Research laboratories dry DNA, protein and drug samples in open microtubes. An oven is slow, and a plain vacuum makes the liquid boil over into neighbouring tubes. They need a **benchtop centrifugal vacuum concentrator**. It spins the open tubes in a heated, evacuated chamber and passes the vapour to the laboratory's own cold trap and pump.

One person loads tubes by hand, shuts the lid, watches the run and wipes the chamber with 70% ethanol afterwards. Samples are in water or ethanol. Spills must stay clear of live parts. The machine stands on a shared bench under a shelf and runs several times a day.

It must meet IEC 61010-1 and 61010-2-020. The lid stays locked while the rotor turns and during a power cut, with a manual release.

It must fit:
- 1.5 and 2 ml microtubes: body 10.8 mm, rim 13 × 1.2 mm, length 40 mm
- vacuum hose of 12 mm bore, at the rear
- a 230 V mains lead with C13 connector, and the pump's type F plug

| Target | Value |
|---|---|
| Yearly volume | 300 |
| Works cost | at most €2,500 |
| Tubes per run | at least 180 |
| Liquid kept in each spinning open tube | at least 1.4 ml |
| Acceleration at every tube mouth | at least 300 × g |
| Chamber pressure | down to 2 mbar |
| Strength factor at full vacuum | at least 3 |
| Chamber temperature | at least 70 °C, from 20 °C within 20 min |
| Outer metal | at most 65 °C |
| Input without pump | at most 800 W |
| Width × depth, with fittings, without hose or plugs | at most 530 × 660 mm |
| Height, lid open | at most 720 mm |
| Mass | at most 42 kg |
| Lid force at front edge | at most 40 N; stays open |
| Clear bore of vapour path | at least 7 mm |

# The design

## What the vacuum and the spin demand

Two loads rule the machine. At full vacuum, air presses on a window of about 200 mm support radius with π × 0.2² × 101,300 = 12.7 kN. That force must never reach a hinge or a latch. The other load is the spin: 300 × g at the innermost tube sets the speed.

## Two hundred tubes on one dish

At a pitch of about 14 mm or more, rows at radii of 152, 129 and 106 mm hold 68 + 56 + 44 = 168 tubes, which is too few. A fourth row of 32 at 83 mm brings the total to 200.

The innermost tube mouth runs at a radius of 81 mm. At 2,000 rpm that gives 0.081 × 209² / 9.81 = 361 × g. At 1,800 rpm it would be 293, just short.

The dish slopes at 20°. Holes drilled square to it would leave a spinning tube only about 1.1 ml. I lean the holes and their rim seats 45° from the axis. The liquid surface then cuts a 45° wedge from the 1.88 ml tube, and 1.59 ml stays in.

The dish is 3 mm spun aluminium. A bare rim at 36 m/s carries ρv² = 2,680 × 36² = 3.5 MPa, against a yield of about 190 MPa. The webs between the holes, the tubes' pull and fatigue are still to be worked out.

## Choices that shape the machine

| Question | Taken | Rejected | What settles it |
|---|---|---|---|
| Drive into the vacuum | magnets through a fixed wall | shaft with lip seal | a rubbing seal wears and leaks in solvent vapour |
| Window | 12 mm toughened glass | 10 mm glass; acrylic | 10 mm gives a factor of 2.45; ethanol crazes acrylic |
| Chamber | cast aluminium, floor 9 to 15 mm | 3 mm stainless sheet, welded | clamped flat floor: 0.75 × 0.101 × (195/3)² = 320 MPa, above yield |
| Lid lock | spring locks, solenoid frees | solenoid locks | the second opens in a power cut |
| Lid shell | vacuum formed | injection moulded | tooling cost over 300 a year |

## Turning the rotor without a hole in the wall

Six 15 × 3 mm magnets on each side face each other across 5 mm: a 3 mm glass-epoxy barrier with 1 mm of air on either side. The ferritic stainless carriers close the magnetic circuit. The pull is estimated at 80 N, so the outer carrier has its own 6902 bearing and the motor shaft carries none of it. Slip is estimated at 1 N m, against a motor of 0.2 N m.

The face-to-face coupling and a flat motor keep the cabinet low. With the lid at 65° the machine stands about 645 mm high. A drive stack 80 mm taller would hit the shelf.

The spindle runs in two 6002 bearings. The rotor hub sits on a cone of 20° to the axis, held by an M10 hand nut.

## Letting the window float

The glass rests on a silicone seal between foam rings. A soft lip touches first and starts the vacuum. Then the bead behind it carries the glass onto the deck, the thermal break and the chamber rim. Hinges and latch stay out of that path.

Glass stress is 1.21 × 0.101 × (200/12)² = 34 MPa, against 120 MPa for toughened glass.

## Heat where it is wanted

A 400 W mat heats the chamber floor. The casting weighs about 6.5 kg, so 6.5 × 900 × 50 / 400 = 731 s, or 12 minutes before losses. A separate cut-out stands in series.

A 6 mm glass-epoxy ring parts chamber and deck. With 20 K across it, the ring passes about 0.3 × 0.017 × 20 / 0.006 = 17 W. Each of its O-rings is 3 mm cord in a 2.3 mm groove, squeezed by 23%.

## A lid that locks itself

Two stainless loops drop through deck slots and push a sliding bar aside by ramps of 20°. A spring returns the bar, and each hook then overlaps its loop by 4 mm. The bar travels 7 mm, which leaves 3 mm clear when open. The spring gives 5 to 7 N and the solenoid 35 N.

One switch senses a loop and another the bar, wired in series. A rod through the left wall moves the bar by hand. Cups under the slots drain spills beneath the base.

One gas spring of 250 N, with a 60 N friction brake, acts 60 mm from the hinge line with the lid shut, and 47 mm with it fully open. For a lid estimated at 7.6 kg, lifting takes (16.9 − 15 + 3.6 N m) / 0.473 m = 12 N. At 65° the spring outweighs the lid, and its full length is the stop.

The spring's deck slot lies above the base, where mains wiring runs. A 2 mm rubber rim holds back a small spill, but a deeper one would run over it. So a printed duct stands round the spring, from the base up to the deck, with a bead of sealant at each end. Its bore of 45 × 21 mm reaches (45 − 44) / 2 = 0.5 mm past the slot of 44 × 20 mm on every side. Drips therefore fall inside, and a 6 mm hole drains them beneath the base. With its upper pin drawn and two screws under the base undone, the spring lifts out through the slot with its lug.

## Materials and processes at 300 a year

Sheet, sand casting and turning need little tooling, which serves the cost aim.

| Pieces | Material | Process | What it asks |
|---|---|---|---|
| Base, plinth, hatch, cover, walls, rear panel | steel DC01, 1.5 and 2 mm | laser, bend or roll, powder coat | holes clear of bends |
| Deck | stainless 304, 2 mm | laser, bend, mill, powder coat | openings cut flat |
| Latch bar, strikers | stainless 304 | laser; the bar is also bent | rounded corners in the openings |
| Chamber, lid frame | aluminium A356 | sand cast, machined, coated | draft, large radii |
| Rotor dish | aluminium 5052-H32 | spun, drilled, anodised | even wall |
| Hub, nut, bearing post, motor mount | aluminium 6061-T6 | turned | seats in one chucking |
| Spindle; carriers | stainless 316; 430 | turned | a thread relief on the spindle |
| Hinge leaves | aluminium 6061-T6 | milled | round inside corners |
| Thermal break, barrier | G10 laminate | milled | round inside corners |
| Lid plate, heater plate | aluminium 5052-H32 | laser | flat |
| Lid shell; overlay | ABS; PET | thermoformed | draft, no ribs |
| Lid seal, keypad | silicone | moulded | a parting line off the lip |
| Drip cups, strut duct | PETG | printed | flat floor or foot on the bed |

Motor, bearings, magnets, glass, gas spring, solenoid, heater, valve, power supply, switches and mains fittings are bought.

## Building it from the base up

1. Weld plinth and strut pad to the base. Fit feet, control board and power supply, bed the strut duct in sealant, and fit the loaded rear panel.
2. Build the spindle into its post, then post, barrier, motor and heater onto the chamber.
3. Hang chamber and latch under the deck, with the thermal break between, and leak-test.
4. Run sealant round the duct's top edge and lower the deck assembly onto it. Fit the hose, drop the gas spring with its lug into the duct and screw the lug from below. Fit walls, then pillar screws, hatch and front cover.
5. Fit the rotor. Build the lid, hang it, and pin the gas spring with the lid fully open.

## Check against the brief

| Target | Verdict |
|---|---|
| 300 a year | processes with little tooling suit it; build time isn't worked out yet |
| €2,500 | not costed, quotes are needed; formed shell, sand castings and bent sheet serve it |
| 180 tubes | met: 200 |
| 1.4 ml | met: 1.59 ml at speed |
| 300 × g | met: 361 at the innermost mouth |
| 2 mbar | to be tested |
| Factor 3 | glass 3.5 under brief load; long load and heat are to be worked in. Chamber floor not shown: a plain 9 mm disc bears 36 MPa with its edge clamped, 59 with it free. At 165 MPa yield (A356-T6) that is 4.6 to 2.8, so temper and edge must be settled, or the floor thickened, before a proof test |
| 70 °C in 20 min | to be tested; 12 min without losses |
| Outer metal 65 °C | to be tested; the deck is estimated under 60 °C |
| 800 W | met: heater 400 + supply 108 = 508 W, which leaves 292 W for the supply's losses |
| 530 × 660 mm | met: about 481 × 591, over rocker, screw heads and nozzle |
| 720 mm | met: about 645 |
| 42 kg | rated at most 37 kg; to be weighed |
| Lid 40 N | 12 N to lift, about 16 N to start closing; latching estimated at 28 N, to be tested; stays open at 65°, by 250 × 0.047 = 11.8 N m against the lid's 7.1 |
| Bore 7 mm | met: 8.5 mm through elbow and nozzle |
| Tubes, hose, plugs | met: 11.1 mm holes for 10.8 mm bodies, barbs for 12 mm hose, C14 inlet, type F socket |
| Daily runs, 70% ethanol | latch, gas spring, seal and chamber coat to be tested |
| Spills clear of live parts | not met yet: cups under the latch slots and the duct round the gas spring lead spills out beneath the base, past the mains wiring; but the rear mains fittings, the mains switch and the vents still need a drip edge above them, and then a spill test |
| IEC 61010-1 and 61010-2-020, lid locked while the rotor turns | not met yet: the lock holds without power, but speed is read only at the motor, so if the coupling slips, the lid could be freed while the rotor still turns. Before release, the lock must heed the rotor's own speed; all else in the standards is to be tested |

The model has nothing yet that reads the rotor's own speed. Three things are still to be worked out: a sensor that picks up the spindle's magnets through the barrier, over the stray field of the motor's magnets; its input on the control board; and a lid release that stays blocked if the signal fails.

These weak spots stay open:
- The single gas spring loads the right hinge far more than the left. Its pin and screws must be worked out for that.
- In a power cut the user needs a rod to reach the samples. It isn't in the model yet.
- A loaded rotor set down on the bench stands on its hub, and its innermost tubes touch the bench and ride up about 2 mm. It needs a stand.
- Pushing the hose over three barbs may take 70 N. The buyer must be asked if that will do.

design.py (build123d, millimetres) builds the pieces and their assembly, and ends with product, the parts list, where each made piece names the folder of its shop programs. Its other words: bodies: what moves as one, the first standing still; joins: how the copies of a body hold; joints: a tree, each at 0 in the pose drawn; after: joints that move first; holds_by: the pair that keeps a setting, or hand, or load; stops: copies that meet at the end of a range; loops: pins that close a linkage; couples: gears, screws, belts and cables; followers: pushed along until they touch; springs: their two ends; order: each copy with the way it comes from, and how far; show: about six seconds of the product at work; comes_out: pulls right out; along: threaded on before the wire is fixed; tube: a soft hose that may be pinched shut; bends: pressed aside as the other moves; limbs: a latch, tab or flap that bends as part of its piece; yearly: how many are made in a year; spec: the ratings, loads, sizes and flows of such a product; harnesses: wires and cables with their ends, holds and runs, cut to length; fills: oil, gas, sand, potting or vacuum in a vessel, not drawn. Part 1 of 3:

FILE: design.py
from functools import cache
from math import atan2, cos, degrees, radians, sin, tan

from build123d import *


# Cabinet
SIDE, BACK, CORNER_R = 237.5, 280, 25
PLINTH_Z, BASE_Z, DECK_Z = 9, 25, 193
SKIN, PLATE = 1.5, 2
UNDER_DECK, UNDER_BASE = DECK_Z - PLATE, BASE_Z - PLATE
CREASE_Y, SEAM_Y, SLOPE = -212, -211, 27
GRIP_Y, GRIP_Z = (-172, 162), 18
COVER_SCREW = (-228, 35)
SWITCH_AT, SWITCH_CUT = (-172, 58), (22, 19.2)
VENTS_AT, VENT_D, VENT_GRID = (110, 73), 3, (10, 8, 30, 6)
FLANGE = 24
FEET = [(x, y) for x in (-185, 185) for y in (-205, 235)]
WALL_SCREWS = [(s * 222, y) for s in (1, -1) for y in (-198, 30, 255)]
WALL_STUDS = [(s * 220, -197) for s in (1, -1)]
SILL_SCREWS = [(x, 264) for x in (-195, -45, 95)]
REAR_SCREWS = [(s * 223, z) for s in (1, -1) for z in (42, 108, 174)]
REAR_STUDS = [(x, 264) for x in (-185, -107, 107, 185)]
NOZZLE_AT, VALVE_AT, FAN_AT, FAN_PITCH = (172, 52), (0, 52), (-140, 126), 50
INLET_AT, BREAKER_AT, SOCKET_AT = (122, 56), (70, 57), (-150, 62)
INLET_CUT, BREAKER_CUT, SOCKET_CUT = (27.5, 31.5), (20, 44), (44, 44)
HATCH_R, HATCH_LAP = 66, 16

# Inside the mains switch; depths are from the rocker's pivot
ROCKER_PIVOT, ROCKER_BACK, ROCKER_THROW, POLES, SWITCH_ROOM, SWITCH_FLOOR = 2, 2, 13, (-4.5, 4.5), (19.5, 16), 16.5
STEM_D, STEM_END, TOGGLE_D, TOGGLE_L, TOGGLE_SPRING = 4.6, 11.5, 2.5, 5.5, (2.4, 1.8)
BLADE, BLADE_TILT, FULCRUM, CONTACT_X, CONTACT_T = (14, 5, 0.6), 15, 13.8, 6.5, 0.8

# Control panel, measured in the fascia from the crease
PANEL_Y, PANEL, DISPLAY_AT, DISPLAY = -38, (229, 55, 12), (-45, -32), (110, 15)
KEY, KEY_PLAY, LAMP_D, FILM, FILM_LAP, EMBOSS, PANEL_SEAM = (15, 11), 0.6, 2.4, 0.3, 1, 0.6, (1.5, 0.5)
KEYS = [(-93 + 24 * i, -55) for i in range(5)] + [(38, -27 - 14 * i) for i in range(3)] + [(x, y) for y in (-30, -53) for x in (64, 89)]
LAMPS = [(64, -20.5), (89, -20.5), (58.5, -43.5), (69.5, -43.5), (89, -43.5)]
PANEL_POSTS = [(x, y) for x in (-107, 21, 107) for y in (-20, -56)] + [(-57, -45)]
COVER_STOPS = [(x, -72.5) for x in (-120, 0, 120)]  # back the front cover's top edge
STANDOFF, PCB, DISPLAY_BOARD, TACT_H = 8, 1.6, (224, 54), 4.3
TACT, TACT_COVER, TACT_BUTTON, TACT_STROKE = (6, 6, 3.5), 3.2, 3.5, 0.25
DOME_D, DOME_T, DOME_RISE, DOME_PRELOAD, DOME_SEAT = 5, 0.07, 0.2, 0.03, 1.8

# Chamber and drive; heights are from the bench
AXIS_Y, MOUTH_R, PORT_ANGLE, GAUGE_Z = 42, 195, 137, 166
VENT_Z, BREAK_T, BREAK_R = 112, 6, 207
RIM_R, STUD_R, RIM_TOP, RIM_Z, FLOOR_Z, RECESS_Z, PAD_Z = 224, 215, UNDER_DECK - BREAK_T, 177, 92, 83, 77
PAD_R, WELL_R, PILLAR = NOZZLE_AT[0], 33, 50
RIM_RING, WELL_RING, CORD, GROOVE = 400, 75, 3, (4, 2.3)
G14, G18 = (13.16, 1.337), (9.73, 0.907)  # ISO 228 pipe threads
HEATER, INSULATION, LEADS_D = (296, 132), 6, 20
BARRIER, MOUNT_R, MOUNT_FLOOR, MOTOR_Z, MOTOR_R, MOTOR_FLANGE = 3, 57, 66, 52.5, 45, 4
CARRIER_R, CARRIER_H, MAGNET, SET_SCREW_Z, AIR_GAP, CLIP_RECESS = 30, 11, (15, 3), 7.5, 1, (18, 2.5)
THRUST_Z, THRUST_W, THRUST_R = 57.5, 7, 28.02 / 2  # H7 for a 6902 bearing
BEARING_Z, BEARING_W, BREATHER_R, BREATHER_D = (93, 113), 9, 18.8, 2.5
HOUSING_R, JOURNAL_R, DOWEL_HOLE = 32.02 / 2, 15.005 / 2, 2.98  # H7 and k5 for 6002 bearings, and a press fit for a 3 m6 pin
SPINDLE_GROOVE, DRIVE_GROOVE = (7.6, 0.9), (14.3, 1.1)  # DIN 471
HUB_FOOT, SEAT_Z, HUB_TOP, SEAT_R, SEAT_ANGLE, PILOT_R = 99, 127.5, 142, 7.3, 20, 5.5

# Rotor
DISH_R, DISH_Z, DISH_FLAT, DISH_T, CONE, HUB_R = 173, 120, 50, 3, 20, 27
TUBE_HOLE = 11.1  # takes 1.5 and 2 ml microtubes
TUBE_ANGLE, RIM_SEAT_D, RIM_SEAT = 45, 13.5, 2.5  # bores and rim seats lean so far from the axis that a spinning open tube keeps 1.59 ml
HANG_ANGLE, HANG_LIFT = 25, 1.8  # at rest its weight tips a tube back in the thin sheet
ROWS = [(152, 68), (129, 56), (106, 44), (83, 32)]
LOADED = [*range(11, 18), *range(26, 33)]
LOADED += [(i + ROWS[0][1] // 2) for i in LOADED]  # the balancing tubes

# Lid; its heights are from the underside of the plate
LID_Z, LID_OPEN, LID_MOST = 200, 40, 65
LID_H, LID_PLATE, SHELL, LID_DRAFT, LID_FRONT, LID_BACK = 26, 3, 2.6, 3, -206, 279
WINDOW_R, CLEAR_R, SEAL_R, PLATE_HOLE_R, SHELL_HOLE_R = 214, 178, 217, 208, 222
GLASS_Z, GLASS, SEAL_FLANGE, SEAL_COLLAR, BED, CUSHION = 7.5, 12, 1.5, (2, 8), 4, 3
FRAME_R, FRAME_BORE, FRAME_Z, FRAME_DRAFT, LOOP_SEAT, FORK_R, RIB = 231.5, 217, 21.5, 2, 19, 4.5, (13, 90)
CUSHION_RING = (2 * WINDOW_R - 4, 2 * WINDOW_R - 16)
SHELL_SCREWS = [(s * x, y) for s in (1, -1) for x, y in ((203, -176), (210, 238))]
FRAME_SCREWS = [(s * x, y) for s in (1, -1) for x, y in ((210, -82), (220, 133))] + [(0, -190), (0, 265)]
LID_SCREWS = SHELL_SCREWS + FRAME_SCREWS
HINGE_X, HINGE_Y, HINGE_Z, KNUCKLE, NOTCH, NOTCH_Y, HINGE_W = (141, -141), 267, 213, 12, 24.3, 254, 40
HINGE_SCREWS = [(x, 176) for x in (-11, 11)]
STRIKER_X, STRIKER_Y, STRIKER_H, LOOP_W, LOOP_T, LOOP_SCREWS = (159, -159), -180, 30, 20, 6, (-6.5, 6.5)
STRUT_X, STRUT_Y, LUG_H, FORK, STRUT_TUBE, STRUT_SLOT = 199, 207, 8, 12, (20, 125), (44, 20)
DUCT, DUCT_BORE, DUCT_DRAIN = (49, 25), (45, 21), (6, -16.5)  # the drain's diameter, and its place from the strut's foot
PIN_D, STUD_HOLE, STRUT_PAD = 6, 6.5, 5

# Latch
BRACKET_Y, BAR_T, BAR_Z, THROW, GUIDE_X, RELEASE_Y = -195, 3, 157, 7, (125, -125), -168
LOOP_BAR, HOOK_PLAY = 5, 0.8
HOOK_Z = LID_Z - STRIKER_H + LOOP_BAR + HOOK_PLAY
HOOK = [(5.5, -33, 2), (16, -33, 2), (16, 14.5, 3), (4, 14.5, 3), (-1, 1), (-1, 0), (5.5, 0, 1)]  # a greased ramp of 20 degrees above, a drip nose below
SOLENOID_X, SOLENOID_Z, SOLENOID_SCREWS, SPRING_X = 40, 130, (50, 80), 11
SPRING_WIRE, SPRING_D, SPRING_FREE = 0.9, 14, 42
LID_SWITCH_AT, LOCK_SWITCH_AT, SWITCH_STROKE, SWITCH_T, SWITCH_STANDOFF = (-152, 157.5), (-19, 131), 8, 10.3, 12
SWITCH_HOLES, BUTTON_AT = [(11.1, 5.15), (-11.1, -5.15)], (-7, 5.5)
CUP_X, CUP_Z, CUP, CUP_WALL, CUP_LUG, DRAIN_X, DRAIN = 165, 121, (50, 46, 20), 1.8, 11, 13, (9, 6)
CUP_SCREWS = [(-30.5, 5.5), (-30.5, 14.5)]
LATCH_STUDS = [(x, -178) for x in (-126, -107, 107, 126)]

# Electrics on the base
BOARD_AT, BOARD, SUPPLY_AT = (-80, -212), (170, 90), (105, -212)
BASE_EARTHS, WALL_EARTHS = [(95, 200), (-190, 195), (22, -225), (200, -20), (-190, -135)], [(223, -80), (-223, -80)]
SILL_EARTH, DECK_EARTH, COVER_EARTH = (-181, 266), (-195, -120), (22, 60)
TIES = [(70, 145), (75, 0), (135, -125), (22, -150), (0, 195), (-90, 195), (-150, -115), (-150, 25), (-80, 135), (-25, -70), (-65, 235), (-22, -150), (-195, 150)]
BOARD_HOLES = [(x, y) for x in (-80, -18, 44) for y in (-40, 40)]
BOARD_POSTS = [(BOARD_AT[0] + x, BOARD_AT[1] + y) for x, y in BOARD_HOLES]
SUPPLY_SCREWS = [(-39, -16.5), (39, 16.5)]

PITCH = {3: 0.5, 4: 0.7, 5: 0.8, 6: 1, 10: 1.5}
CLINCH = {4: (5.4, 7.9, 2), 6: (8.7, 11, 4)}
UP, DOWN = (Align.CENTER, Align.CENTER, Align.MIN), (Align.CENTER, Align.CENTER, Align.MAX)
CUT, FLIP = Mode.SUBTRACT, Rot(180, 0, 0)


def polar(r, angle):
    return r * cos(radians(angle)), r * sin(radians(angle))


def ring_of(r, count, start=0):
    return [polar(r, start + 360 * i / count) for i in range(count)]


def level(points, z, turn=Location(), frame=Location()):
    return [frame * Pos(x, y, z) * turn for x, y in points]


def on_back(x, z, y=BACK):
    return Pos(x, y, z) * Rot(-90, 0, 180)


def on_side(y, z, x=SIDE):
    return Pos(x, y, z) * Rot(90, 90 if x > 0 else -90, 0)


def on_wall(z, r):
    return AXIS * Rot(0, 0, PORT_ANGLE) * Pos(r, 0, z) * Rot(0, -90, 0)


def tube_places(angle, lift):
    """The rims of tubes that lean so far from the axis, and stand so far over the middle of the sheet."""
    lean = Rot(0, -CONE, 0) * Pos(0, 0, -DISH_T / 2) * Rot(0, CONE - angle, 0) * Pos(0, 0, lift)
    return [Rot(0, 0, 360 * i / n) * Pos(r, 0, DISH_Z + (r - DISH_FLAT) * tan(radians(CONE))) * lean for r, n in ROWS for i in range(n)]


def on_seat(r):
    """A point of the cone that centres and drives the rotor."""
    return r, SEAT_Z + (SEAT_R - r) / tan(radians(SEAT_ANGLE))


def lid_at(angle):
    return Pos(0, HINGE_Y, HINGE_Z) * Rot(-angle, 0, 0) * Pos(0, -HINGE_Y, LID_Z - HINGE_Z)


def strut_at(angle):
    return (lid_at(angle) * Pos(STRUT_X, STRUT_Y, -LUG_H)).position - STRUT_FOOT


def barbs(z, way):
    """Three barbs for hose of 12 bore, from the root at z to the tip."""
    return [(r, z + way * (6 * i + along)) for i in range(3) for r, along in ((6, 0), (6.8, 0), (6.8, 1), (6, 4))] + [(5.6, z + way * 18)]


RIM_STUDS, PILLARS, POST_SCREWS, MOUNT_SCREWS = ring_of(STUD_R, 16, 11.25), ring_of(PAD_R, 4, 45), ring_of(46, 4, 45), ring_of(50, 6, 30)
MOTOR_SCREWS, MAGNETS, DISH_SCREWS, HATCH_SCREWS = ring_of(40, 4, 45), ring_of(20, 6, 30), ring_of(34, 4, 45), ring_of(HATCH_R + HATCH_LAP / 2, 4, 45)
CUTOUT_AT, PROBE_AT, EARTH_AT, LEADS_AT = polar(PAD_R, 290), polar(PAD_R, 255), polar(PAD_R, 335), polar(130, 275)
FAN_STUDS = [(FAN_AT[0] + i * FAN_PITCH / 2, FAN_AT[1] + j * FAN_PITCH / 2) for i in (1, -1) for j in (1, -1)]
TUBE_SEATS, TUBE_PLACES = tube_places(TUBE_ANGLE, RIM_SEAT), tube_places(HANG_ANGLE, HANG_LIFT)
AXIS, FASCIA, LID = Pos(0, AXIS_Y, 0), Pos(0, CREASE_Y, DECK_Z) * Rot(SLOPE, 0, 0), lid_at(LID_OPEN)
STRUT_FOOT = Vector(STRUT_X, STRUT_Y, BASE_Z + LUG_H)
STRUT_SHUT, STRUT_NOW, STRUT_OUT = (strut_at(a).length for a in (0, LID_OPEN, LID_MOST))
STRUT = Pos(STRUT_FOOT) * Rot(-degrees(atan2(strut_at(LID_OPEN).Y, strut_at(LID_OPEN).Z)), 0, 0)
MOUNT_Z, BOSS_H = PAD_Z - BARRIER, LID_H - SHELL - LID_PLATE
GUIDE_L = STRIKER_Y - BAR_T / 2 - BRACKET_Y - 0.15
CLIP_Z, CARRIER_CLIP_Z, DRIVE_Z = BEARING_Z[1] + BEARING_W, PAD_Z + AIR_GAP + CLIP_RECESS[1], MOUNT_Z - AIR_GAP
LOOPS = [(x, STRIKER_Y) for x in STRIKER_X] + [(STRUT_X, STRUT_Y)]
LOOP_HOLES = [(x, y + dy) for x, y in LOOPS for dy in LOOP_SCREWS]
FORK_NOTCHES = [x + k * (HINGE_W + NOTCH) / 2 for x in HINGE_X for k in (-1, 0, 1)]
RIBS = [(x + dx, HINGE_Y - 38.5) for x in HINGE_X for dx in (-16, 16)] + [(x, STRIKER_Y + 32) for x in STRIKER_X] + [(STRUT_X, STRUT_Y - 32)]
SWITCHES = [Pos(LID_SWITCH_AT[0], BRACKET_Y, LID_SWITCH_AT[1]), Pos(LOCK_SWITCH_AT[0], BRACKET_Y - PLATE + SWITCH_STANDOFF, LOCK_SWITCH_AT[1]) * Rot(0, 90, 0)]
SWITCH_SCREWS = [at * on_back(*hole, SWITCH_T) for at in SWITCHES for hole in SWITCH_HOLES]
CUP_HOLES = [(s * (CUP_X + x), CUP_Z + z) for s in (1, -1) for x, z in CUP_SCREWS]
STEMS = [Pos(0, y) * Rot(0, 180 - ROCKER_THROW / 2, 0) for y in POLES]
BLADES = [Pos(0, y, -FULCRUM) * Rot(0, BLADE_TILT, 0) for y in POLES]
TOGGLE_NOSE = (FULCRUM * cos(radians(BLADE_TILT)) - BLADE[2] - TOGGLE_D / 2) / cos(radians(BLADE_TILT + ROCKER_THROW / 2))
TOGGLE_HEEL = TOGGLE_NOSE + TOGGLE_D / 2 - TOGGLE_L

# Turned profiles: (radius, height) or (radius, height, corner radius)
CHAMBER_IN = [(MOUTH_R, RIM_TOP), (MOUTH_R, FLOOR_Z, 8), (WELL_R, FLOOR_Z), (WELL_R, PAD_Z)]
CHAMBER_OUT = [(58, PAD_Z), (62, RECESS_Z, 4), (152, RECESS_Z, 4), (156, PAD_Z), (190, PAD_Z), (201, PAD_Z + 11, 10), (203, RIM_Z, 4), (RIM_R, RIM_Z), (RIM_R, RIM_TOP)]
SEAL_LIP = [(PLATE_HOLE_R, -4.2), (215, DECK_Z - LID_Z - 0.8), (214.3, DECK_Z - LID_Z - 2), (207, -5.8)]
FRAME_LIP = [(MOUTH_R - 1, FRAME_Z), (FRAME_R, FRAME_Z), (FRAME_R - 3, LID_H - SHELL), (SHELL_HOLE_R - 1.5, LID_H - SHELL, 2), (SHELL_HOLE_R - 3, LID_H), (MOUTH_R, LID_H, 2)]
FRAME_ROOM = [(FRAME_BORE, FRAME_Z, 3), (FRAME_BORE + 0.8, -2)]
POST_OUT = [(21, 126), (21.5, 125.5), (21.5, FLOOR_Z + 5, 2), (52, FLOOR_Z + 5), (52, FLOOR_Z), (WELL_R - 0.03, FLOOR_Z), (WELL_R - 0.03, 90)]
POST_IN = [(16.5, 126), (HOUSING_R, 125.5), (HOUSING_R, BEARING_Z[0]), (13.5, BEARING_Z[0]), (13.5, 90)]
SPINDLE = [(4, 155), (5, 154), (5, HUB_TOP + 1), (3.9, HUB_TOP + 1), (3.9, HUB_TOP - 2), (5, HUB_TOP - 2), (PILOT_R - 0.02, HUB_TOP - 3), on_seat(PILOT_R - 0.02), on_seat(JOURNAL_R), (JOURNAL_R, BEARING_Z[1]), (9.5, BEARING_Z[1]),
           (9.5, BEARING_Z[0] + BEARING_W), (JOURNAL_R, BEARING_Z[0] + BEARING_W), (JOURNAL_R, 90), (7, 89), (3.99, 89), (3.99, 79), (3.5, 78.5)]
DRIVE_CARRIER = [(7, THRUST_Z - 2.5), (JOURNAL_R, THRUST_Z - 2), (JOURNAL_R, THRUST_Z + THRUST_W), (8.8, THRUST_Z + THRUST_W), (8.8, MOUNT_FLOOR + 1), (CARRIER_R, MOUNT_FLOOR + 1), (CARRIER_R, DRIVE_Z)]
MOUNT_OUT = [(MOUNT_R, MOUNT_Z), (MOUNT_R, MOUNT_Z - 5), (MOTOR_R, MOUNT_Z - 5), (MOTOR_R, MOTOR_Z)]
MOUNT_IN = [(WELL_R, MOUNT_Z), (WELL_R, MOUNT_FLOOR), (12.5, MOUNT_FLOOR), (12.5, THRUST_Z + THRUST_W), (THRUST_R, THRUST_Z + THRUST_W), (THRUST_R, MOTOR_Z)]
HUB_OUT = [(16, HUB_TOP), (HUB_R - 0.05, 135), (HUB_R - 0.05, DISH_Z - DISH_T), (39.5, DISH_Z - DISH_T), (39.5, HUB_FOOT)]
HUB_IN = [(23, HUB_FOOT), (23, SEAT_Z), on_seat(SEAT_R), on_seat(PILOT_R), (PILOT_R, HUB_TOP)]
ROTOR_NUT = [(15.5, 14), (17, 12.5), (17, 4), (12, 2), (12, 0)]
NOZZLE_FLATS, NOZZLE_OUT = 22, [*barbs(13, 1)[::-1], (6, 5), (13, 5), (13, 0)]
NOZZLE_IN = [(8, 0), (8, -13), (7, -14), (6, -14), *barbs(-18, -1)]


def outline(points):
    """A polygon; a third number rounds that corner."""
    with BuildSketch() as sketch:
        Polygon(*[p[:2] for p in points], align=None)
        for x, y, r in (p for p in points if len(p) == 3):
            fillet(sketch.vertices().sort_by_distance((x, y, 0))[0], r)
    return sketch.sketch


def strip(points, t, outer_r=None):
    """The section of bent sheet; the points run anticlockwise along its outer face."""
    r, outer = outer_r or 2 * t, [Vector(p) for p in points]
    normals = [Vector(a.Y - b.Y, b.X - a.X).normalized() for a, b in zip(outer, outer[1:])]
    inner = [p + (a + b) * (t / (1 + a.dot(b))) for p, a, b in zip(outer, normals[:1] + normals, normals + normals[-1:])]
    return outline([(p.X, p.Y, bend) if 0 < i < len(points) - 1 else (p.X, p.Y) for face, bend in ((outer, r), (inner[::-1], r - t)) for i, p in enumerate(face)])


def turned(profile, solid=False):
    with BuildPart() as part:
        with BuildSketch(Plane.XZ):
            add(outline([(0, profile[0][1]), *profile, (0, profile[-1][1])] if solid else profile))
        revolve()
    return part.part


def sleeve(outer, bore, length):
    with BuildPart() as part:
        Cylinder(outer / 2, length, align=UP)
        if bore:
            Hole(bore / 2)
    return part.part


def ring_groove(bore, z):
    return Pos(0, 0, z) * sleeve(bore + 2 * GROOVE[0], bore, GROOVE[1])


def tapped(d, depth):
    """The room of a blind tapped hole, which is drilled two pitches deeper."""
    with BuildPart() as part:
        Cylinder(d / 2, depth, align=DOWN)
        Cylinder((d - PITCH[d]) / 2, depth + 2 * PITCH[d], align=DOWN)
    return part.part


def circles(*groups):
    """Circles from pairs of a diameter and its places."""
    with BuildSketch() as sketch:
        for d, points in groups:
            with Locations(*points):
                Circle(d / 2)
    return sketch.sketch


def about_axis(points):
    return [(x, y + AXIS_Y) for x, y in points]


def keys(play):
    with BuildSketch() as sketch:
        with Locations(*KEYS):
            SlotOverall(KEY[0] + play, KEY[1] + play)
    return sketch.sketch


def pillows():
    with BuildPart() as part:
        extrude(keys(0).faces(), amount=EMBOSS, taper=60)
    return part.part


def lid_outline(inset):
    x, front, back = SIDE - inset, LID_FRONT + inset, LID_BACK - inset
    return outline([(-x, front, 24 - inset), (x, front, 24 - inset), (x, back, 10 - inset), (-x, back, 10 - inset)])


def pin_profile(grip):
    """The shank of a headed pin, with a groove for a DIN 6799 4 clip."""
    r, z = PIN_D / 2 - 0.03, grip + 0.3
    return [(r - 0.4, z + 2.25), (r, z + 1.85), (r, z + 0.75), (2, z + 0.75), (2, z), (r, z), (r, 0)]


# Cabinet
def make_base():
    half, front = SIDE - SKIN - PLATE, SKIN + PLATE - BACK
    with BuildPart() as part:
        with BuildSketch(Plane.YZ):
            add(strip([(BACK - PLATE, PLINTH_Z), (BACK - PLATE, BASE_Z), (front, BASE_Z)], PLATE))
        extrude(amount=half, both=True)
        fillet(part.edges().filter_by(Axis.Z).group_by(Axis.Y)[0], CORNER_R - SKIN - PLATE)
        with BuildSketch(Plane.XY.offset(BASE_Z)):
            small = [(SUPPLY_AT[0] + x, SUPPLY_AT[1] + y) for x, y in SUPPLY_SCREWS] + [(STRUT_X, STRUT_Y + y) for y in LOOP_SCREWS]
            add(circles((CLINCH[6][0], FEET), (4.5, WALL_SCREWS + SILL_SCREWS), (5.5, about_axis(PILLARS)), (4.2, BOARD_POSTS), (4, BASE_EARTHS), (3.4, small)))
            add(circles((2 * HATCH_R, [(0, AXIS_Y)]), (CLINCH[4][0], about_axis(HATCH_SCREWS)), (DRAIN[0] + 1, [(s * (CUP_X + DRAIN_X), STRIKER_Y) for s in (1, -1)]), (DUCT_DRAIN[0], [(STRUT_X, STRUT_Y + DUCT_DRAIN[1])])))
        extrude(amount=-PLATE, mode=CUT)
    return part.part


def make_hatch():  # motor, coupling and barrier come out through the base
    with BuildPart() as part:
        Cylinder(HATCH_R + HATCH_LAP, PLATE, align=UP)
        with Locations(*HATCH_SCREWS):
            Hole(2.25)
    return part.part


def make_plinth():
    half, front, (y, z) = SIDE - SKIN, SKIN - BACK, COVER_SCREW
    with BuildPart() as part:
        with BuildSketch():
            add(strip([(-half, BACK - PLATE), (-half, front), (half, front), (half, BACK - PLATE)], PLATE, CORNER_R - SKIN))
        extrude(amount=z + 8)
        with BuildSketch(Plane.YZ):
            add(outline([(-BACK, PLINTH_Z), (GRIP_Y[0], PLINTH_Z, 3), (GRIP_Y[0] + 6, GRIP_Z, 3), (GRIP_Y[1] - 6, GRIP_Z, 3), (GRIP_Y[1], PLINTH_Z, 3), (BACK, PLINTH_Z),
                         (BACK, BASE_Z), (y + 9, BASE_Z), (y + 9, z + 8, 3), (-BACK, z + 8)]))
        extrude(amount=SIDE, both=True, mode=Mode.INTERSECT)
        with Locations(on_side(y, z)):
            Hole(CLINCH[4][0] / 2)
    return part.part


def make_front_cover():
    half, front, end = SIDE - SKIN, SKIN - BACK, SEAM_Y - 0.4
    with BuildPart() as room:
        with BuildSketch(Plane.XY.offset(BASE_Z)):
            add(outline([(-half, end), (-half, front, CORNER_R - SKIN), (half, front, CORNER_R - SKIN), (half, end)]))
        extrude(amount=DECK_Z - BASE_Z)
        split(bisect_by=Plane(FASCIA).offset(-PLATE - 0.8), keep=Keep.BOTTOM)
    with BuildPart() as part:
        thicken(Shell([f for f in room.faces() if abs(f.normal_at().Z) < 0.1 and f.normal_at().Y < 0.1]), SKIN)
        with Locations(on_side(*COVER_SCREW)):
            Hole(2.25)
    return part.part


@cache
def side_wall():
    inner, end = SIDE - FLANGE, BACK - PLATE
    with BuildPart() as part:
        with BuildSketch(Plane.XZ.offset(-SEAM_Y)):
            add(strip([(inner, BASE_Z), (SIDE, BASE_Z), (SIDE, UNDER_DECK), (inner, UNDER_DECK)], SKIN))
        extrude(amount=SEAM_Y - end + 4)
        with BuildSketch(Plane.XY.offset(BASE_Z + 4)):
            add(strip([(SIDE, end - FLANGE), (SIDE, end), (inner, end)], SKIN))
        extrude(amount=UNDER_DECK - BASE_Z - 8)
        with BuildSketch(Plane.XY.offset(UNDER_DECK)):
            with Locations((inner, AXIS_Y)):
                RectangleRounded(FLANGE, 190, 6)  # clears the chamber's rim
            with Locations((WALL_STUDS[0][0] - 5, WALL_STUDS[0][1])):
                SlotCenterToCenter(10, STUD_HOLE)
        extrude(amount=-SKIN, mode=CUT)
        with BuildSketch(Plane.YZ.offset(SIDE)):
            with Locations(VENTS_AT), GridLocations(*VENT_GRID):
                Circle(VENT_D / 2)
        extrude(amount=-SKIN, mode=CUT)
        with Locations(*level(WALL_SCREWS, BASE_Z), *[on_back(*at, end) for at in REAR_SCREWS]):
            Hole(CLINCH[4][0] / 2, SKIN)
        with Locations(*level(WALL_EARTHS, BASE_Z)):
            Hole(2, SKIN)
    return part.part


def make_right_wall():
    with BuildPart() as part:
        add(side_wall())
        with Locations(on_side(*SWITCH_AT)):
            Box(*SWITCH_CUT, 2 * SKIN, mode=CUT)
    return part.part


def make_left_wall():
    with BuildPart() as part:
        add(side_wall().mirror(Plane.YZ))
        with Locations(on_side(RELEASE_Y, BAR_Z, -SIDE)):
            Hole(2.5, SKIN)  # manual lid release
    return part.part


def make_rear_panel():
    half, middle = SIDE - FLANGE - 3.5, (BASE_Z + UNDER_DECK) / 2
    with BuildPart() as part:
        with BuildSketch(Plane.YZ):
            add(strip([(BACK - FLANGE, BASE_Z), (BACK, BASE_Z), (BACK, UNDER_DECK), (BACK - FLANGE, UNDER_DECK)], PLATE))
        extrude(amount=half, both=True)
        with BuildSketch(Plane.XZ.offset(-BACK)):
            with Locations((0, middle)):
                Rectangle(2 * SIDE, UNDER_DECK - BASE_Z)
            with Locations((0, BASE_Z), (0, UNDER_DECK)):
                RectangleRounded(2 * half + 5, 11, 1, mode=CUT)  # bend reliefs
        extrude(amount=PLATE)
        with BuildSketch(Plane.XZ.offset(-BACK)):
            hinges = [(x + dx, z) for x in HINGE_X for dx, z in HINGE_SCREWS]
            add(circles((4.5, REAR_SCREWS), (CLINCH[6][0], hinges), (16.3, [NOZZLE_AT]), (10.3, [VALVE_AT]), (4, FAN_STUDS)))
            for at, cut in ((INLET_AT, INLET_CUT), (BREAKER_AT, BREAKER_CUT), (SOCKET_AT, SOCKET_CUT)):
                with Locations(at):
                    Rectangle(*cut)
            with Locations((0, FAN_AT[1])), GridLocations(9, 9, 38, 5):
                Circle(2.5)
        extrude(amount=PLATE, mode=CUT)
        with BuildSketch(Plane.XY.offset(UNDER_DECK)):
            add(circles((STUD_HOLE, REAR_STUDS)))
            with Locations((0, BACK - FLANGE)):
                RectangleRounded(170, 22, 6)  # clears the chamber's rim
        extrude(amount=-PLATE, mode=CUT)
        with Locations(*level(SILL_SCREWS, BASE_Z)):
            Hole(CLINCH[4][0] / 2, PLATE)
        with Locations((*SILL_EARTH, BASE_Z)):
            Hole(2, PLATE)
    return part.part


def make_deck():
    reach = (CREASE_Y + BACK) / cos(radians(SLOPE))
    nose = (FASCIA * Pos(0, -reach, 0)).position
    with BuildPart() as part:
        with BuildSketch(Plane.YZ):
            add(strip([(BACK, DECK_Z), (CREASE_Y, DECK_Z), (nose.Y, nose.Z)], PLATE))
        extrude(amount=SIDE, both=True)
        fillet(part.edges().filter_by(Axis(FASCIA)).group_by(Axis.Y)[0], CORNER_R + 1)
        with BuildSketch(Plane.XY.offset(DECK_Z)):
            with Locations((0, AXIS_Y)):
                Circle(MOUTH_R)
            with Locations(*[(x, STRIKER_Y - 0.5) for x in STRIKER_X]):
                RectangleRounded(11, 30, 1)
            with Locations((STRUT_X, STRUT_Y + 2)):
                SlotOverall(*STRUT_SLOT, rotation=90)
        extrude(amount=-PLATE, mode=CUT)
        with BuildSketch(Plane(FASCIA)):
            add([keys(0), circles((4.2, PANEL_POSTS), (LAMP_D + KEY_PLAY, LAMPS))])
            with Locations(DISPLAY_AT):
                Rectangle(*[size + 2 * FILM_LAP + KEY_PLAY for size in DISPLAY])
        extrude(amount=-PLATE, mode=CUT)
        with BuildSketch(Plane(FASCIA)), Locations((0, PANEL_Y)):
            RectangleRounded(PANEL[0] + 2 * PANEL_SEAM[0], PANEL[1] + 2 * PANEL_SEAM[0], PANEL[2] + PANEL_SEAM[0])
            RectangleRounded(*PANEL, mode=CUT)
        extrude(amount=-PANEL_SEAM[1], mode=CUT)
    return part.part


def make_strut_collar():
    with BuildPart() as part:
        with BuildSketch():
            SlotOverall(72, 31, rotation=90)
            SlotOverall(*STRUT_SLOT, rotation=90, mode=CUT)
        extrude(amount=2)
    return part.part


def make_strut_duct():  # leads what is spilt through the strut's slot out through the base
    with BuildPart() as part:
        with BuildSketch():
            SlotOverall(*DUCT, rotation=90)
            SlotOverall(*DUCT_BORE, rotation=90, mode=CUT)
        extrude(amount=UNDER_DECK - BASE_Z - 0.5)  # sealant fills the gap under the deck
    return part.part


# Control panel and boards
def make_overlay():  # its clear windows are openings, shut by the display and the light pipes
    with BuildPart() as part:
        with BuildSketch():
            with Locations((0, PANEL_Y)):
                RectangleRounded(*PANEL)
            with Locations(DISPLAY_AT):
                Rectangle(*DISPLAY, mode=CUT)
            add(circles((LAMP_D - 0.2, LAMPS)), mode=CUT)
        extrude(amount=FILM)
        with Locations((0, 0, FILM)):
            add(pillows())
        add(pillows(), mode=CUT)
    return part.part


def make_keypad():  # rubber plungers under the embossed keys of the film
    with BuildPart() as part:
        with BuildSketch():
            add(outline([(-103, -64, 3), (102, -64, 3), (102, -16, 3), (27, -16, 3), (27, -41, 3), (-103, -41, 3)]))
            add(circles((4.6, PANEL_POSTS)), mode=CUT)
        extrude(amount=-1)
        extrude(keys(-4).faces(), amount=PLATE + EMBOSS)
        fillet(part.edges().group_by(Axis.Z)[-1], 0.8)
        with Locations(*KEYS):
            Cylinder(1.5, STANDOFF - PLATE - TACT_H - 0.2, align=DOWN)  # pips over the switches
        with Locations(*LAMPS):
            Cylinder(LAMP_D / 2, PLATE + FILM, align=UP)
        with Locations(*[(x, -61) for x in (-81, -33, -9, 51, 76.5)], (51, -22), (76.5, -22), (-81, -45), (-9, -45)):
            Cylinder(2, STANDOFF - PLATE + 0.6, align=DOWN)  # feet, squeezed by the board, press the web to the fascia
    return part.part


def board(size, centre, holes):
    with BuildPart() as part:
        with BuildSketch():
            with Locations(centre):
                Rectangle(*size)
            add(circles((3.2, holes)), mode=CUT)
        extrude(amount=PCB)
    return part.part


def make_display_board():
    return board(DISPLAY_BOARD, (0, PANEL_Y), PANEL_POSTS)


def make_control_board():
    return board(BOARD, (0, 0), BOARD_HOLES)


# Chamber and drive
def make_chamber():
    with BuildPart() as part:
        add(turned(CHAMBER_IN + CHAMBER_OUT))
        for bore, z in ((RIM_RING, RIM_TOP - GROOVE[1]), (WELL_RING, PAD_Z)):
            add(ring_groove(bore, z), mode=CUT)
        with Locations(*RIM_STUDS):
            Hole(STUD_HOLE / 2)
        with Locations((PAD_R, 0)):
            Hole(G14[0] / 2)
        with Locations(*[Rot(0, 0, PORT_ANGLE) * Pos(MOUTH_R, 0, z) * Rot(0, 90, 0) for z in (GAUGE_Z, VENT_Z)]):  # the vent blows in under the rotor
            Hole(G18[0] / 2, 10)
        with Locations(*level(POST_SCREWS, FLOOR_Z), *level([CUTOUT_AT, PROBE_AT, EARTH_AT], PAD_Z, FLIP)):
            add(tapped(4, 8.5), mode=CUT)
        with Locations(*level(PILLARS + MOUNT_SCREWS, PAD_Z, FLIP)):
            add(tapped(5, 9.5), mode=CUT)
    return part.part


def make_thermal_break():  # keeps the deck under 60 C with the chamber at 80
    with BuildPart() as part:
        with BuildSketch() as sketch:
            Circle(BREAK_R)
            with PolarLocations(STUD_R - 6, len(RIM_STUDS), 180 / len(RIM_STUDS)):
                SlotCenterToCenter(12, 12)
            fillet([v for v in sketch.vertices() if Vector(v).length < BREAK_R + 1], 3)
            add(circles((2 * MOUTH_R, [(0, 0)]), (STUD_HOLE, RIM_STUDS)), mode=CUT)
        extrude(amount=BREAK_T)
        add(ring_groove(RIM_RING, BREAK_T - GROOVE[1]), mode=CUT)
    return part.part


def make_bearing_post():
    with BuildPart() as part:
        add(turned(POST_OUT + POST_IN[::-1]))
        with Locations((0, 0, CLIP_Z)):
            Cylinder(16.85, 1.3, align=UP, mode=CUT)  # DIN 472 groove
        add(ring_groove(WELL_RING, FLOOR_Z), mode=CUT)
        with Locations(*POST_SCREWS):
            Hole(2.25)
        with Locations((BREATHER_R, 0)):
            Hole(BREATHER_D / 2)  # the magnet well is pumped dry and vented past the bearings, from under the hub's skirt
    return part.part


def make_spindle():
    with BuildPart() as part:
        add(turned(SPINDLE, solid=True))
        with Locations((5.2, 0, PAD_Z + AIR_GAP + SET_SCREW_Z)):
            Box(4, 10, 5, mode=CUT)  # flat for the set screw
        with Locations((0, 0, CARRIER_CLIP_Z - SPINDLE_GROOVE[1])):
            add(sleeve(9, *SPINDLE_GROOVE), mode=CUT)
    return part.part


def make_magnet_carrier():
    with BuildPart() as part:
        add(sleeve(2 * CARRIER_R, 8, CARRIER_H))
        with Locations(*MAGNETS):
            Hole(MAGNET[0] / 2 + 0.05, MAGNET[1])
        with Locations(Pos(CARRIER_R, 0, SET_SCREW_Z) * Rot(0, 90, 0)):
            CounterBoreHole(2, 2.25, 16, CARRIER_R)
        Hole(CLIP_RECESS[0] / 2, CLIP_RECESS[1])
    return part.part


def make_drive_carrier():  # its own bearing takes the magnets' pull of 80 N; it floats on the motor's key
    with BuildPart() as part:
        add(turned(DRIVE_CARRIER, solid=True))
        Hole(4)
        with Locations((0, 0, THRUST_Z - DRIVE_GROOVE[1])):
            add(sleeve(16, *DRIVE_GROOVE), mode=CUT)
        with Locations((4, 0, DRIVE_Z)):
            Box(2, 2, DRIVE_Z - MOTOR_Z, align=DOWN, mode=CUT)  # DIN 6885 keyway
        with Locations(*level(MAGNETS, DRIVE_Z)):
            Hole(MAGNET[0] / 2 + 0.05, MAGNET[1])
    return part.part


def make_barrier():
    with BuildPart() as part:
        Cylinder(MOUNT_R, BARRIER, align=UP)
        with Locations(*MOUNT_SCREWS):
            Hole(2.75)
    return part.part


def make_motor_mount():
    with BuildPart() as part:
        add(turned(MOUNT_OUT + MOUNT_IN[::-1]))
        with Locations(*MOUNT_SCREWS):
            Hole(2.75)
        with Locations(*level(MOTOR_SCREWS, MOTOR_Z, FLIP)):
            add(tapped(4, 9.5), mode=CUT)
    return part.part


def make_heater_plate():
    with BuildPart() as part:
        with BuildSketch() as sketch:
            Circle(150)
            for angle in (45, 135):
                SlotCenterToCenter(2 * PAD_R, 20, rotation=angle)
            fillet([v for v in sketch.vertices() if Vector(v).length < 151], 4)
            add(circles((128, [(0, 0)]), (5.5, PILLARS), (LEADS_D + 2, [LEADS_AT])), mode=CUT)
        extrude(amount=PLATE)
    return part.part


def make_heater_insulation():  # silicone sponge
    with BuildPart() as part:
        add(sleeve(*HEATER, INSULATION))
        with Locations(LEADS_AT):
            Hole(LEADS_D / 2)
    return part.part


def make_vacuum_nozzle():  # barbs for 12 mm hose on both sides of an M16 x 1.5 bulkhead
    with BuildPart() as part:
        add(turned(NOZZLE_OUT + NOZZLE_IN, solid=True))
        with BuildSketch():
            RegularPolygon(NOZZLE_FLATS / 2, 6, major_radius=False)
        extrude(amount=40, both=True, mode=Mode.INTERSECT)
        Hole(4.25)
    return part.part


# Rotor
def make_rotor_dish():
    top = [(HUB_R, DISH_Z), (DISH_FLAT, DISH_Z, 12), (DISH_R, DISH_Z + (DISH_R - DISH_FLAT) * tan(radians(CONE)))]
    out, down = polar(DISH_T, CONE - 90)
    with BuildPart() as part:
        add(turned(top + [(DISH_R + out, top[2][1] + down), (DISH_FLAT + DISH_T * tan(radians(CONE / 2)), DISH_Z - DISH_T, 12 + DISH_T), (HUB_R, DISH_Z - DISH_T)]))
        with Locations(*TUBE_SEATS):
            add(turned([(RIM_SEAT_D / 2, 4), (RIM_SEAT_D / 2, 0), (TUBE_HOLE / 2, -0.7), (TUBE_HOLE / 2, -9)], solid=True), mode=CUT)
        with Locations(*DISH_SCREWS):
            Hole(2.25)
    return part.part


def make_rotor_hub():  # seats on the spindle's cone at any angle; a slip on run-up tightens the nut
    with BuildPart() as part:
        add(turned(HUB_OUT + HUB_IN))
        with Locations(*level(DISH_SCREWS, DISH_Z - DISH_T)):
            add(tapped(4, 9), mode=CUT)
    return part.part


def make_rotor_nut():  # knurled rim
    with BuildPart() as part:
        add(turned(ROTOR_NUT, solid=True))
        Hole(5)
    return part.part


# Lid
def make_lid_plate():
    with BuildPart() as part:
        with BuildSketch():
            add(lid_outline(SHELL + 1))
            add(circles((2 * PLATE_HOLE_R, [(0, AXIS_Y)]), (3.4, LOOP_HOLES)), mode=CUT)
            with Locations(*[(x, BACK) for x in HINGE_X]):
                RectangleRounded(NOTCH, 2 * (BACK - NOTCH_Y), 3, mode=CUT)
        extrude(amount=LID_PLATE)
        with Locations(*level(LID_SCREWS, 0, FLIP)):
            CounterSinkHole(1.7, 3.4, counter_sink_angle=90)
    return part.part


def frame_casting(stock=0):
    """A ring with a lip over the glass, and ribs to hinges, strikers, strut and screws."""
    with BuildPart() as part:
        with BuildSketch(Plane.XY.offset(FRAME_Z)) as sketch:
            with Locations((0, AXIS_Y)):
                Circle(FRAME_R)
            with Locations(FRAME_SCREWS[4]):
                Circle(8)
            with Locations(*[Pos(x, y) * Rot(0, 0, degrees(atan2(y - AXIS_Y, x))) * Pos(-15, 0) for x, y in FRAME_SCREWS[:4]]):
                SlotCenterToCenter(30, RIB[0])
            with Locations(*RIBS):
                RectangleRounded(*RIB, 2)
            fillet([v for v in sketch.vertices() if abs((Vector(v) - Vector(0, AXIS_Y)).length - FRAME_R) < 0.01], 5)
        extrude(amount=LID_PLATE - stock - FRAME_Z)
        draft([f for f in part.faces() if abs(f.normal_at().Z) < 0.1], -Plane.XY.offset(FRAME_Z), FRAME_DRAFT)
        with Locations(AXIS):
            add(turned(FRAME_ROOM, solid=True), mode=CUT)
            add(turned(FRAME_LIP))
    return part.part


def make_lid_frame():
    with BuildPart() as part:
        add(frame_casting())
        with BuildSketch(), Locations(*[(x, BACK) for x in FORK_NOTCHES]):
            RectangleRounded(NOTCH, 2 * (BACK - NOTCH_Y), FORK_R)  # frees the cheeks of the hinge forks
        extrude(amount=LID_H, mode=CUT)
        with Locations(*[Pos(x, HINGE_Y, HINGE_Z - LID_Z) * Rot(0, 90, 0) for x in HINGE_X]):
            Hole(PIN_D / 2, HINGE_W)
        with Locations(*level(LOOP_HOLES, FRAME_Z)):
            CounterBoreHole(1.7, 3.25, FRAME_Z - LOOP_SEAT)
        with Locations(*level(FRAME_SCREWS, LID_PLATE, FLIP)):
            add(tapped(3, 10), mode=CUT)
    return part.part


def lid_form(inset):
    """The lid's outer shape, or the shape that lies so far inside it."""
    with BuildPart() as part:
        with BuildSketch():
            add(lid_outline(inset))
        extrude(amount=LID_H - inset, taper=LID_DRAFT)
        fillet(part.edges().group_by(Axis.Z)[-1], 7 - inset)
    return part.part


def make_lid_shell():
    with BuildPart() as part:
        add(lid_form(0))
        add(lid_form(SHELL), mode=CUT)
        with Locations((0, AXIS_Y)):
            Hole(SHELL_HOLE_R)
        with Locations(*[(x, BACK) for x in HINGE_X]):
            Box(NOTCH, 20, LID_H - 4.5, align=UP, mode=CUT)
    return part.part


def make_lid_boss():
    with BuildPart() as part:
        Cylinder(5.5, BOSS_H, align=UP)
        Hole(2, 10)
    return part.part


def make_window_bed():  # soft foam lets window and seal sink under vacuum without loading the hinges
    return sleeve(2 * WINDOW_R + 2, 2 * PLATE_HOLE_R, BED)


def make_window_cushion():
    return sleeve(*CUSHION_RING, CUSHION)


def make_lid_seal():
    """A soft lip starts the vacuum; the bead behind it then carries the window, which the collar centres in the frame."""
    deck, collar, top = DECK_Z - LID_Z, WINDOW_R + SEAL_COLLAR[0], GLASS_Z + SEAL_COLLAR[1]
    return turned([(CLEAR_R, GLASS_Z), (WINDOW_R, GLASS_Z), (WINDOW_R, top), (collar, top), (collar, GLASS_Z - SEAL_FLANGE), (PLATE_HOLE_R, GLASS_Z - SEAL_FLANGE), (PLATE_HOLE_R, 0), (SEAL_R, 0),
                   (SEAL_R, -2.5, 1.5), (PLATE_HOLE_R, -2.5), *SEAL_LIP, (206, deck, 1), (MOUTH_R + 1, deck, 1.5), (MOUTH_R - 1, 1, 3), (CLEAR_R, GLASS_Z - 1.5)])


def edge_fixed(shape):
    """Plate of that outline, with two tapped holes in the edge on which it stands."""
    with BuildPart() as part:
        with BuildSketch(Plane.YZ):
            add(shape)
        extrude(amount=LOOP_T / 2, both=True)
        with Locations(*level([(0, y) for y in LOOP_SCREWS], 0, FLIP)):
            add(tapped(3, 7), mode=CUT)
    return part.part


def make_striker():
    half = LOOP_W / 2
    with BuildSketch() as sketch:
        add(outline([(-half, 0), (half, 0), (half, STRIKER_H, 2), (-half, STRIKER_H, 2)]))
        with Locations((0, STRIKER_H - LOOP_BAR - 7.5)):
            RectangleRounded(11, 15, 2, mode=CUT)
    return edge_fixed(sketch.sketch)


def make_strut_lug():
    half = LOOP_W / 2
    with BuildSketch() as sketch:
        add(outline([(-half, 0), (half, 0), (half, LUG_H + 6, 5), (-half, LUG_H + 6, 5)]))
        add(circles((PIN_D, [(0, LUG_H)])), mode=CUT)
    return edge_fixed(sketch.sketch)


def make_strut_pad():  # spreads the strut's load into base and plinth
    inner, outer = STRUT_X - 30, SIDE - SKIN - PLATE
    with BuildPart() as part:
        with BuildSketch():
            add(outline([(inner, -40, 4), (outer, -40), (outer, 35), (STRUT_X + 4, 35, 4), (STRUT_X + 4, 18), (STRUT_X - 6, 10), (inner, 10, 4)]))
            add(circles((3.4, [(STRUT_X, y) for y in LOOP_SCREWS]), (DUCT_DRAIN[0], [(STRUT_X, DUCT_DRAIN[1])])), mode=CUT)
        extrude(amount=STRUT_PAD)
    return part.part


def make_hinge_leaf():
    back, deck = BACK - HINGE_Y, DECK_Z - HINGE_Z
    with BuildPart() as part:
        with BuildSketch(Plane.YZ):
            add(outline([(back, deck - 26), (back + 6, deck - 26), (back + 6, deck), (back, deck)]))
        extrude(amount=HINGE_W / 2, both=True)
        with BuildSketch(Plane.YZ):
            add(outline([(-10, deck), (back + 6, deck), (back + 6, deck + 6, 3), (-10, deck + 6, 3)]))
        extrude(amount=11, both=True)
        with BuildSketch(Plane.YZ):
            add(outline([(-6.5, deck), (6.5, deck), (6.5, 6.5, 6), (-6.5, 6.5, 6)]))
            Circle(PIN_D / 2, mode=CUT)
        extrude(amount=KNUCKLE / 2, both=True)
        with Locations(*[on_back(x, z - HINGE_Z, back) for x, z in HINGE_SCREWS]):
            Hole(3.3)
    return part.part


def make_hinge_pin():
    return turned(pin_profile(HINGE_W) + [(4.5, 0), (4.5, -1.5)], solid=True)


def make_strut_pin():
    return turned(pin_profile(FORK) + [(4.5, 0), (4.5, -1.5)], solid=True)


# Latch
def make_latch_bracket():
    face = BRACKET_Y - PLATE
    with BuildPart() as part:
        with BuildSketch(Plane.YZ.offset(99), Plane.YZ.offset(-135)):
            add(strip([(face + 25, UNDER_DECK), (face, UNDER_DECK), (face, BAR_Z)], PLATE))
        extrude(amount=36)
        with BuildSketch(Plane.XZ.offset(-BRACKET_Y)):
            add(outline([(-172, 146, 3), (-139, 146, 3), (-139, 112, 3), (139, 112, 3), (139, 178, 3), (-172, 178, 3)]))
        extrude(amount=PLATE)
        with BuildSketch(Plane.XZ.offset(-BRACKET_Y)):
            switches = [(at.position.X, at.position.Z) for at in SWITCH_SCREWS]
            add(circles((4.5, [(x, BAR_Z) for x in GUIDE_X]), (3.4, [(x, SOLENOID_Z) for x in SOLENOID_SCREWS] + CUP_HOLES + switches[:2]), (4.2, switches[2:])))
        extrude(amount=PLATE, mode=CUT)
        with Locations(*level(LATCH_STUDS, UNDER_DECK)):
            Hole(STUD_HOLE / 2, PLATE)
    return part.part


def make_latch_bar():
    face, end = STRIKER_Y - BAR_T / 2, STRIKER_X[0] + 16
    with BuildPart() as part:
        with BuildSketch(Plane.XY.offset(BAR_Z)):
            add(strip([(-228, RELEASE_Y + 10), (-228, face), (end, face)], BAR_T))
        extrude(amount=9, both=True)
        with BuildSketch(Plane.XZ.offset(-face)):
            with Locations(*[(x, HOOK_Z) for x in STRIKER_X]):
                add(outline(HOOK))
            with Locations((0, SOLENOID_Z + 10)):
                SlotOverall(32, 12, rotation=90)
        extrude(amount=-BAR_T)
        with BuildSketch(Plane.XZ.offset(-face)):
            with Locations(*[(x - THROW / 2, BAR_Z) for x in GUIDE_X]):
                SlotOverall(THROW + PIN_D, PIN_D + 0.3)
            with Locations((0, SOLENOID_Z)):
                SlotOverall(5, 3.3, rotation=90)
        extrude(amount=-BAR_T, mode=CUT)
    return part.part


def make_drip_cup():  # catches what is spilt through a striker slot, and drains it under the base
    length, width, high = CUP
    with BuildPart() as part:
        with BuildSketch():
            RectangleRounded(length, width, 5)
            with Locations((-length / 2, 0)):
                Rectangle(2 * CUP_LUG, 2 * (STRIKER_Y - BRACKET_Y))
        extrude(amount=high)
        with BuildPart(mode=CUT):
            with BuildSketch():
                RectangleRounded(length - 2 * CUP_WALL, width - 2 * CUP_WALL, 5 - CUP_WALL)
            extrude(amount=high)
            with Locations((DRAIN_X, 0)):
                add(turned([(DRAIN[0] / 2 + 0.05, 0), (DRAIN[0] / 2 + 0.05, 6), (DRAIN[1] / 2, 7.5), (DRAIN[1] / 2, 8), (length, 14), (length, high)], solid=True), mode=Mode.INTERSECT)
        with Locations(*[on_back(*at, 0) for at in CUP_SCREWS]):
            Hole(1.15, STRIKER_Y - BRACKET_Y)
    return part.part


def make_guide_pin():
    with BuildPart() as part:
        add(turned(pin_profile(BAR_T) + [(5.5, 0), (5.5, -GUIDE_L)], solid=True))
        with Locations(Pos(0, 0, -GUIDE_L) * FLIP):
            add(tapped(4, 7.5), mode=CUT)
    return part.part


def make_latch_spring():
    return sleeve(SPRING_D, SPRING_D - 2 * SPRING_WIRE, SOLENOID_X - SPRING_X)

# Standard parts
def screw(head, d, length):
    r = d / 2
    rim, high = {"button": {4: (3.8, 2.2), 5: (4.75, 2.75), 6: (5.25, 3.3)}, "cap": {3: (2.75, 3), 4: (3.5, 4), 5: (4.25, 5)}, "pan": {2.9: (2.8, 2.4), 3: (2.8, 2.4)}, "sunk": {3: (3.36, 0)}, "set": {4: (2, 0)}}[head][d]
    top = {"cap": [(rim, high), (rim, 0), (r, 0)], "sunk": [(rim, 0), (r, r - rim)], "set": [(r, 0)]}.get(head, [(0.45 * rim, high), (0.9 * rim, 0.4 * high), (rim, 0.15 * high), (rim, 0), (r, 0)])
    with BuildPart() as part:
        add(turned(top + [(r, 0.4 - length), (r - 0.4, -length)], solid=True))
        with BuildSketch(Plane.XY.offset(high)):
            RegularPolygon(0.33 * d, 6)
        extrude(amount=-0.4 * d, mode=CUT)
    return part.part


def hexagon(flats, high, bore):
    with BuildPart() as part:
        with BuildSketch():
            RegularPolygon(flats / 2, 6, major_radius=False)
        extrude(amount=high)
        if bore:
            Hole(bore / 2)
    return part.part


def clinch_nut(d):
    shank, body, high = CLINCH[d]
    return turned([(d / 2, -0.9), (shank / 2, -0.9), (shank / 2, 0), (body / 2, 0), (body / 2, high), (d / 2, high)])


def weld_stud(d, length):
    return turned([(d / 2, length), (d / 2, 0.8), (d / 2 + 0.75, 0.8), (d / 2 + 0.75, 0)], solid=True)


def flange_nut(d, flats, flange):
    with BuildPart() as part:
        add([hexagon(flats, d, d), sleeve(flange, d, 1)])
    return part.part


def make_e_clip():
    with BuildPart() as part:
        add(sleeve(9, 4, 0.7))
        with Locations((3, 0)):
            Box(6, 3.3, 2, mode=CUT)
    return part.part


def circlip(outer, bore, thick):
    with BuildPart() as part:
        add(sleeve(outer, bore, thick))
        with Locations((outer / 2, 0)):
            Box(outer, bore / 5, 4, mode=CUT)
    return part.part


def make_pillar():
    with BuildPart() as part:
        add(hexagon(10, PILLAR, 0))
        Cylinder(2.5, PILLAR + 10, align=UP)
        Hole(2.5, 12)
    return part.part


def make_foot():
    return turned([(3, UNDER_BASE + 8), (3, UNDER_BASE), (16, UNDER_BASE), (13, 0, 2)], solid=True)


def make_tube():
    with BuildPart() as part:
        add(turned([(0, -38.8), (1.8, -38.8, 1.5), (5.4, -20.8), (5.4, 0), (6.5, 0), (6.5, 1.2), (4.5, 1.2), (4.5, -20.8), (1.2, -37.6), (0, -37.6)]))
        with Locations(Pos(6, 0, 0.3) * Rot(0, -10, 0)):
            with Locations((3.5, 0), (17, 0)):
                Box(8, 3.5, 0.6, align=UP)
            with Locations((13, 0)):
                Cylinder(6.2, 1, align=UP)
                add(sleeve(9, 7.6, 3.5))
    return part.part


def fork():
    with BuildPart() as part:
        with BuildSketch(Plane.YZ):
            add(outline([(-6, -6, 5.9), (6, -6, 5.9), (6, STRUT_TUBE[0]), (-6, STRUT_TUBE[0])]))
            Circle(PIN_D / 2, mode=CUT)
        extrude(amount=FORK / 2, both=True)
        Box(LOOP_T + 0.4, 14, 31, mode=CUT)
    return part.part


def make_strut_tube():
    start, end = STRUT_TUBE
    with BuildPart() as part:
        add([fork(), turned([(0, start), (7.5, start, 1), (7.5, end), (3.05, end), (3.05, end - 10), (6.5, end - 10), (6.5, start + 4), (0, start + 4)])])
    return part.part


def make_strut_rod():
    piston = STRUT_OUT - STRUT_TUBE[1] + 10
    with BuildPart() as part:
        add([fork(), turned([(3, STRUT_TUBE[0]), (3, piston), (6.45, piston), (6.45, piston + 6)], solid=True)])
    return part.part


def make_motor():
    with BuildPart() as part:
        Cylinder(34, 28, align=DOWN)
        Cylinder(MOTOR_R, MOTOR_FLANGE, align=DOWN)
        Cylinder(THRUST_R - 0.02, 2, align=UP)
        add(turned([(4.03, 2), (4.03, -10), (8.5, -10), (8.5, -20)], solid=True), mode=CUT)
        with Locations(*MOTOR_SCREWS):
            Hole(2.25)
    return part.part


def make_motor_shaft():
    with BuildPart() as part:
        add(turned([(3.98, 18), (3.98, -10.05), (8, -10.05), (8, -20)], solid=True))
        with Locations((3.8, 0, 5)):
            Box(2, 1.96, 12, align=UP)
    return part.part


def make_heater():
    with BuildPart() as part:
        add(sleeve(*HEATER, 1.5))
        with Locations(LEADS_AT):
            Cylinder(8, 8, align=DOWN)
    return part.part


def stud_unit(thread, reach, d, high):
    """A round sensor that screws in from below."""
    return turned([(thread / 2, reach), (thread / 2, 0), (d / 2, 0), (d / 2, -high)], solid=True)
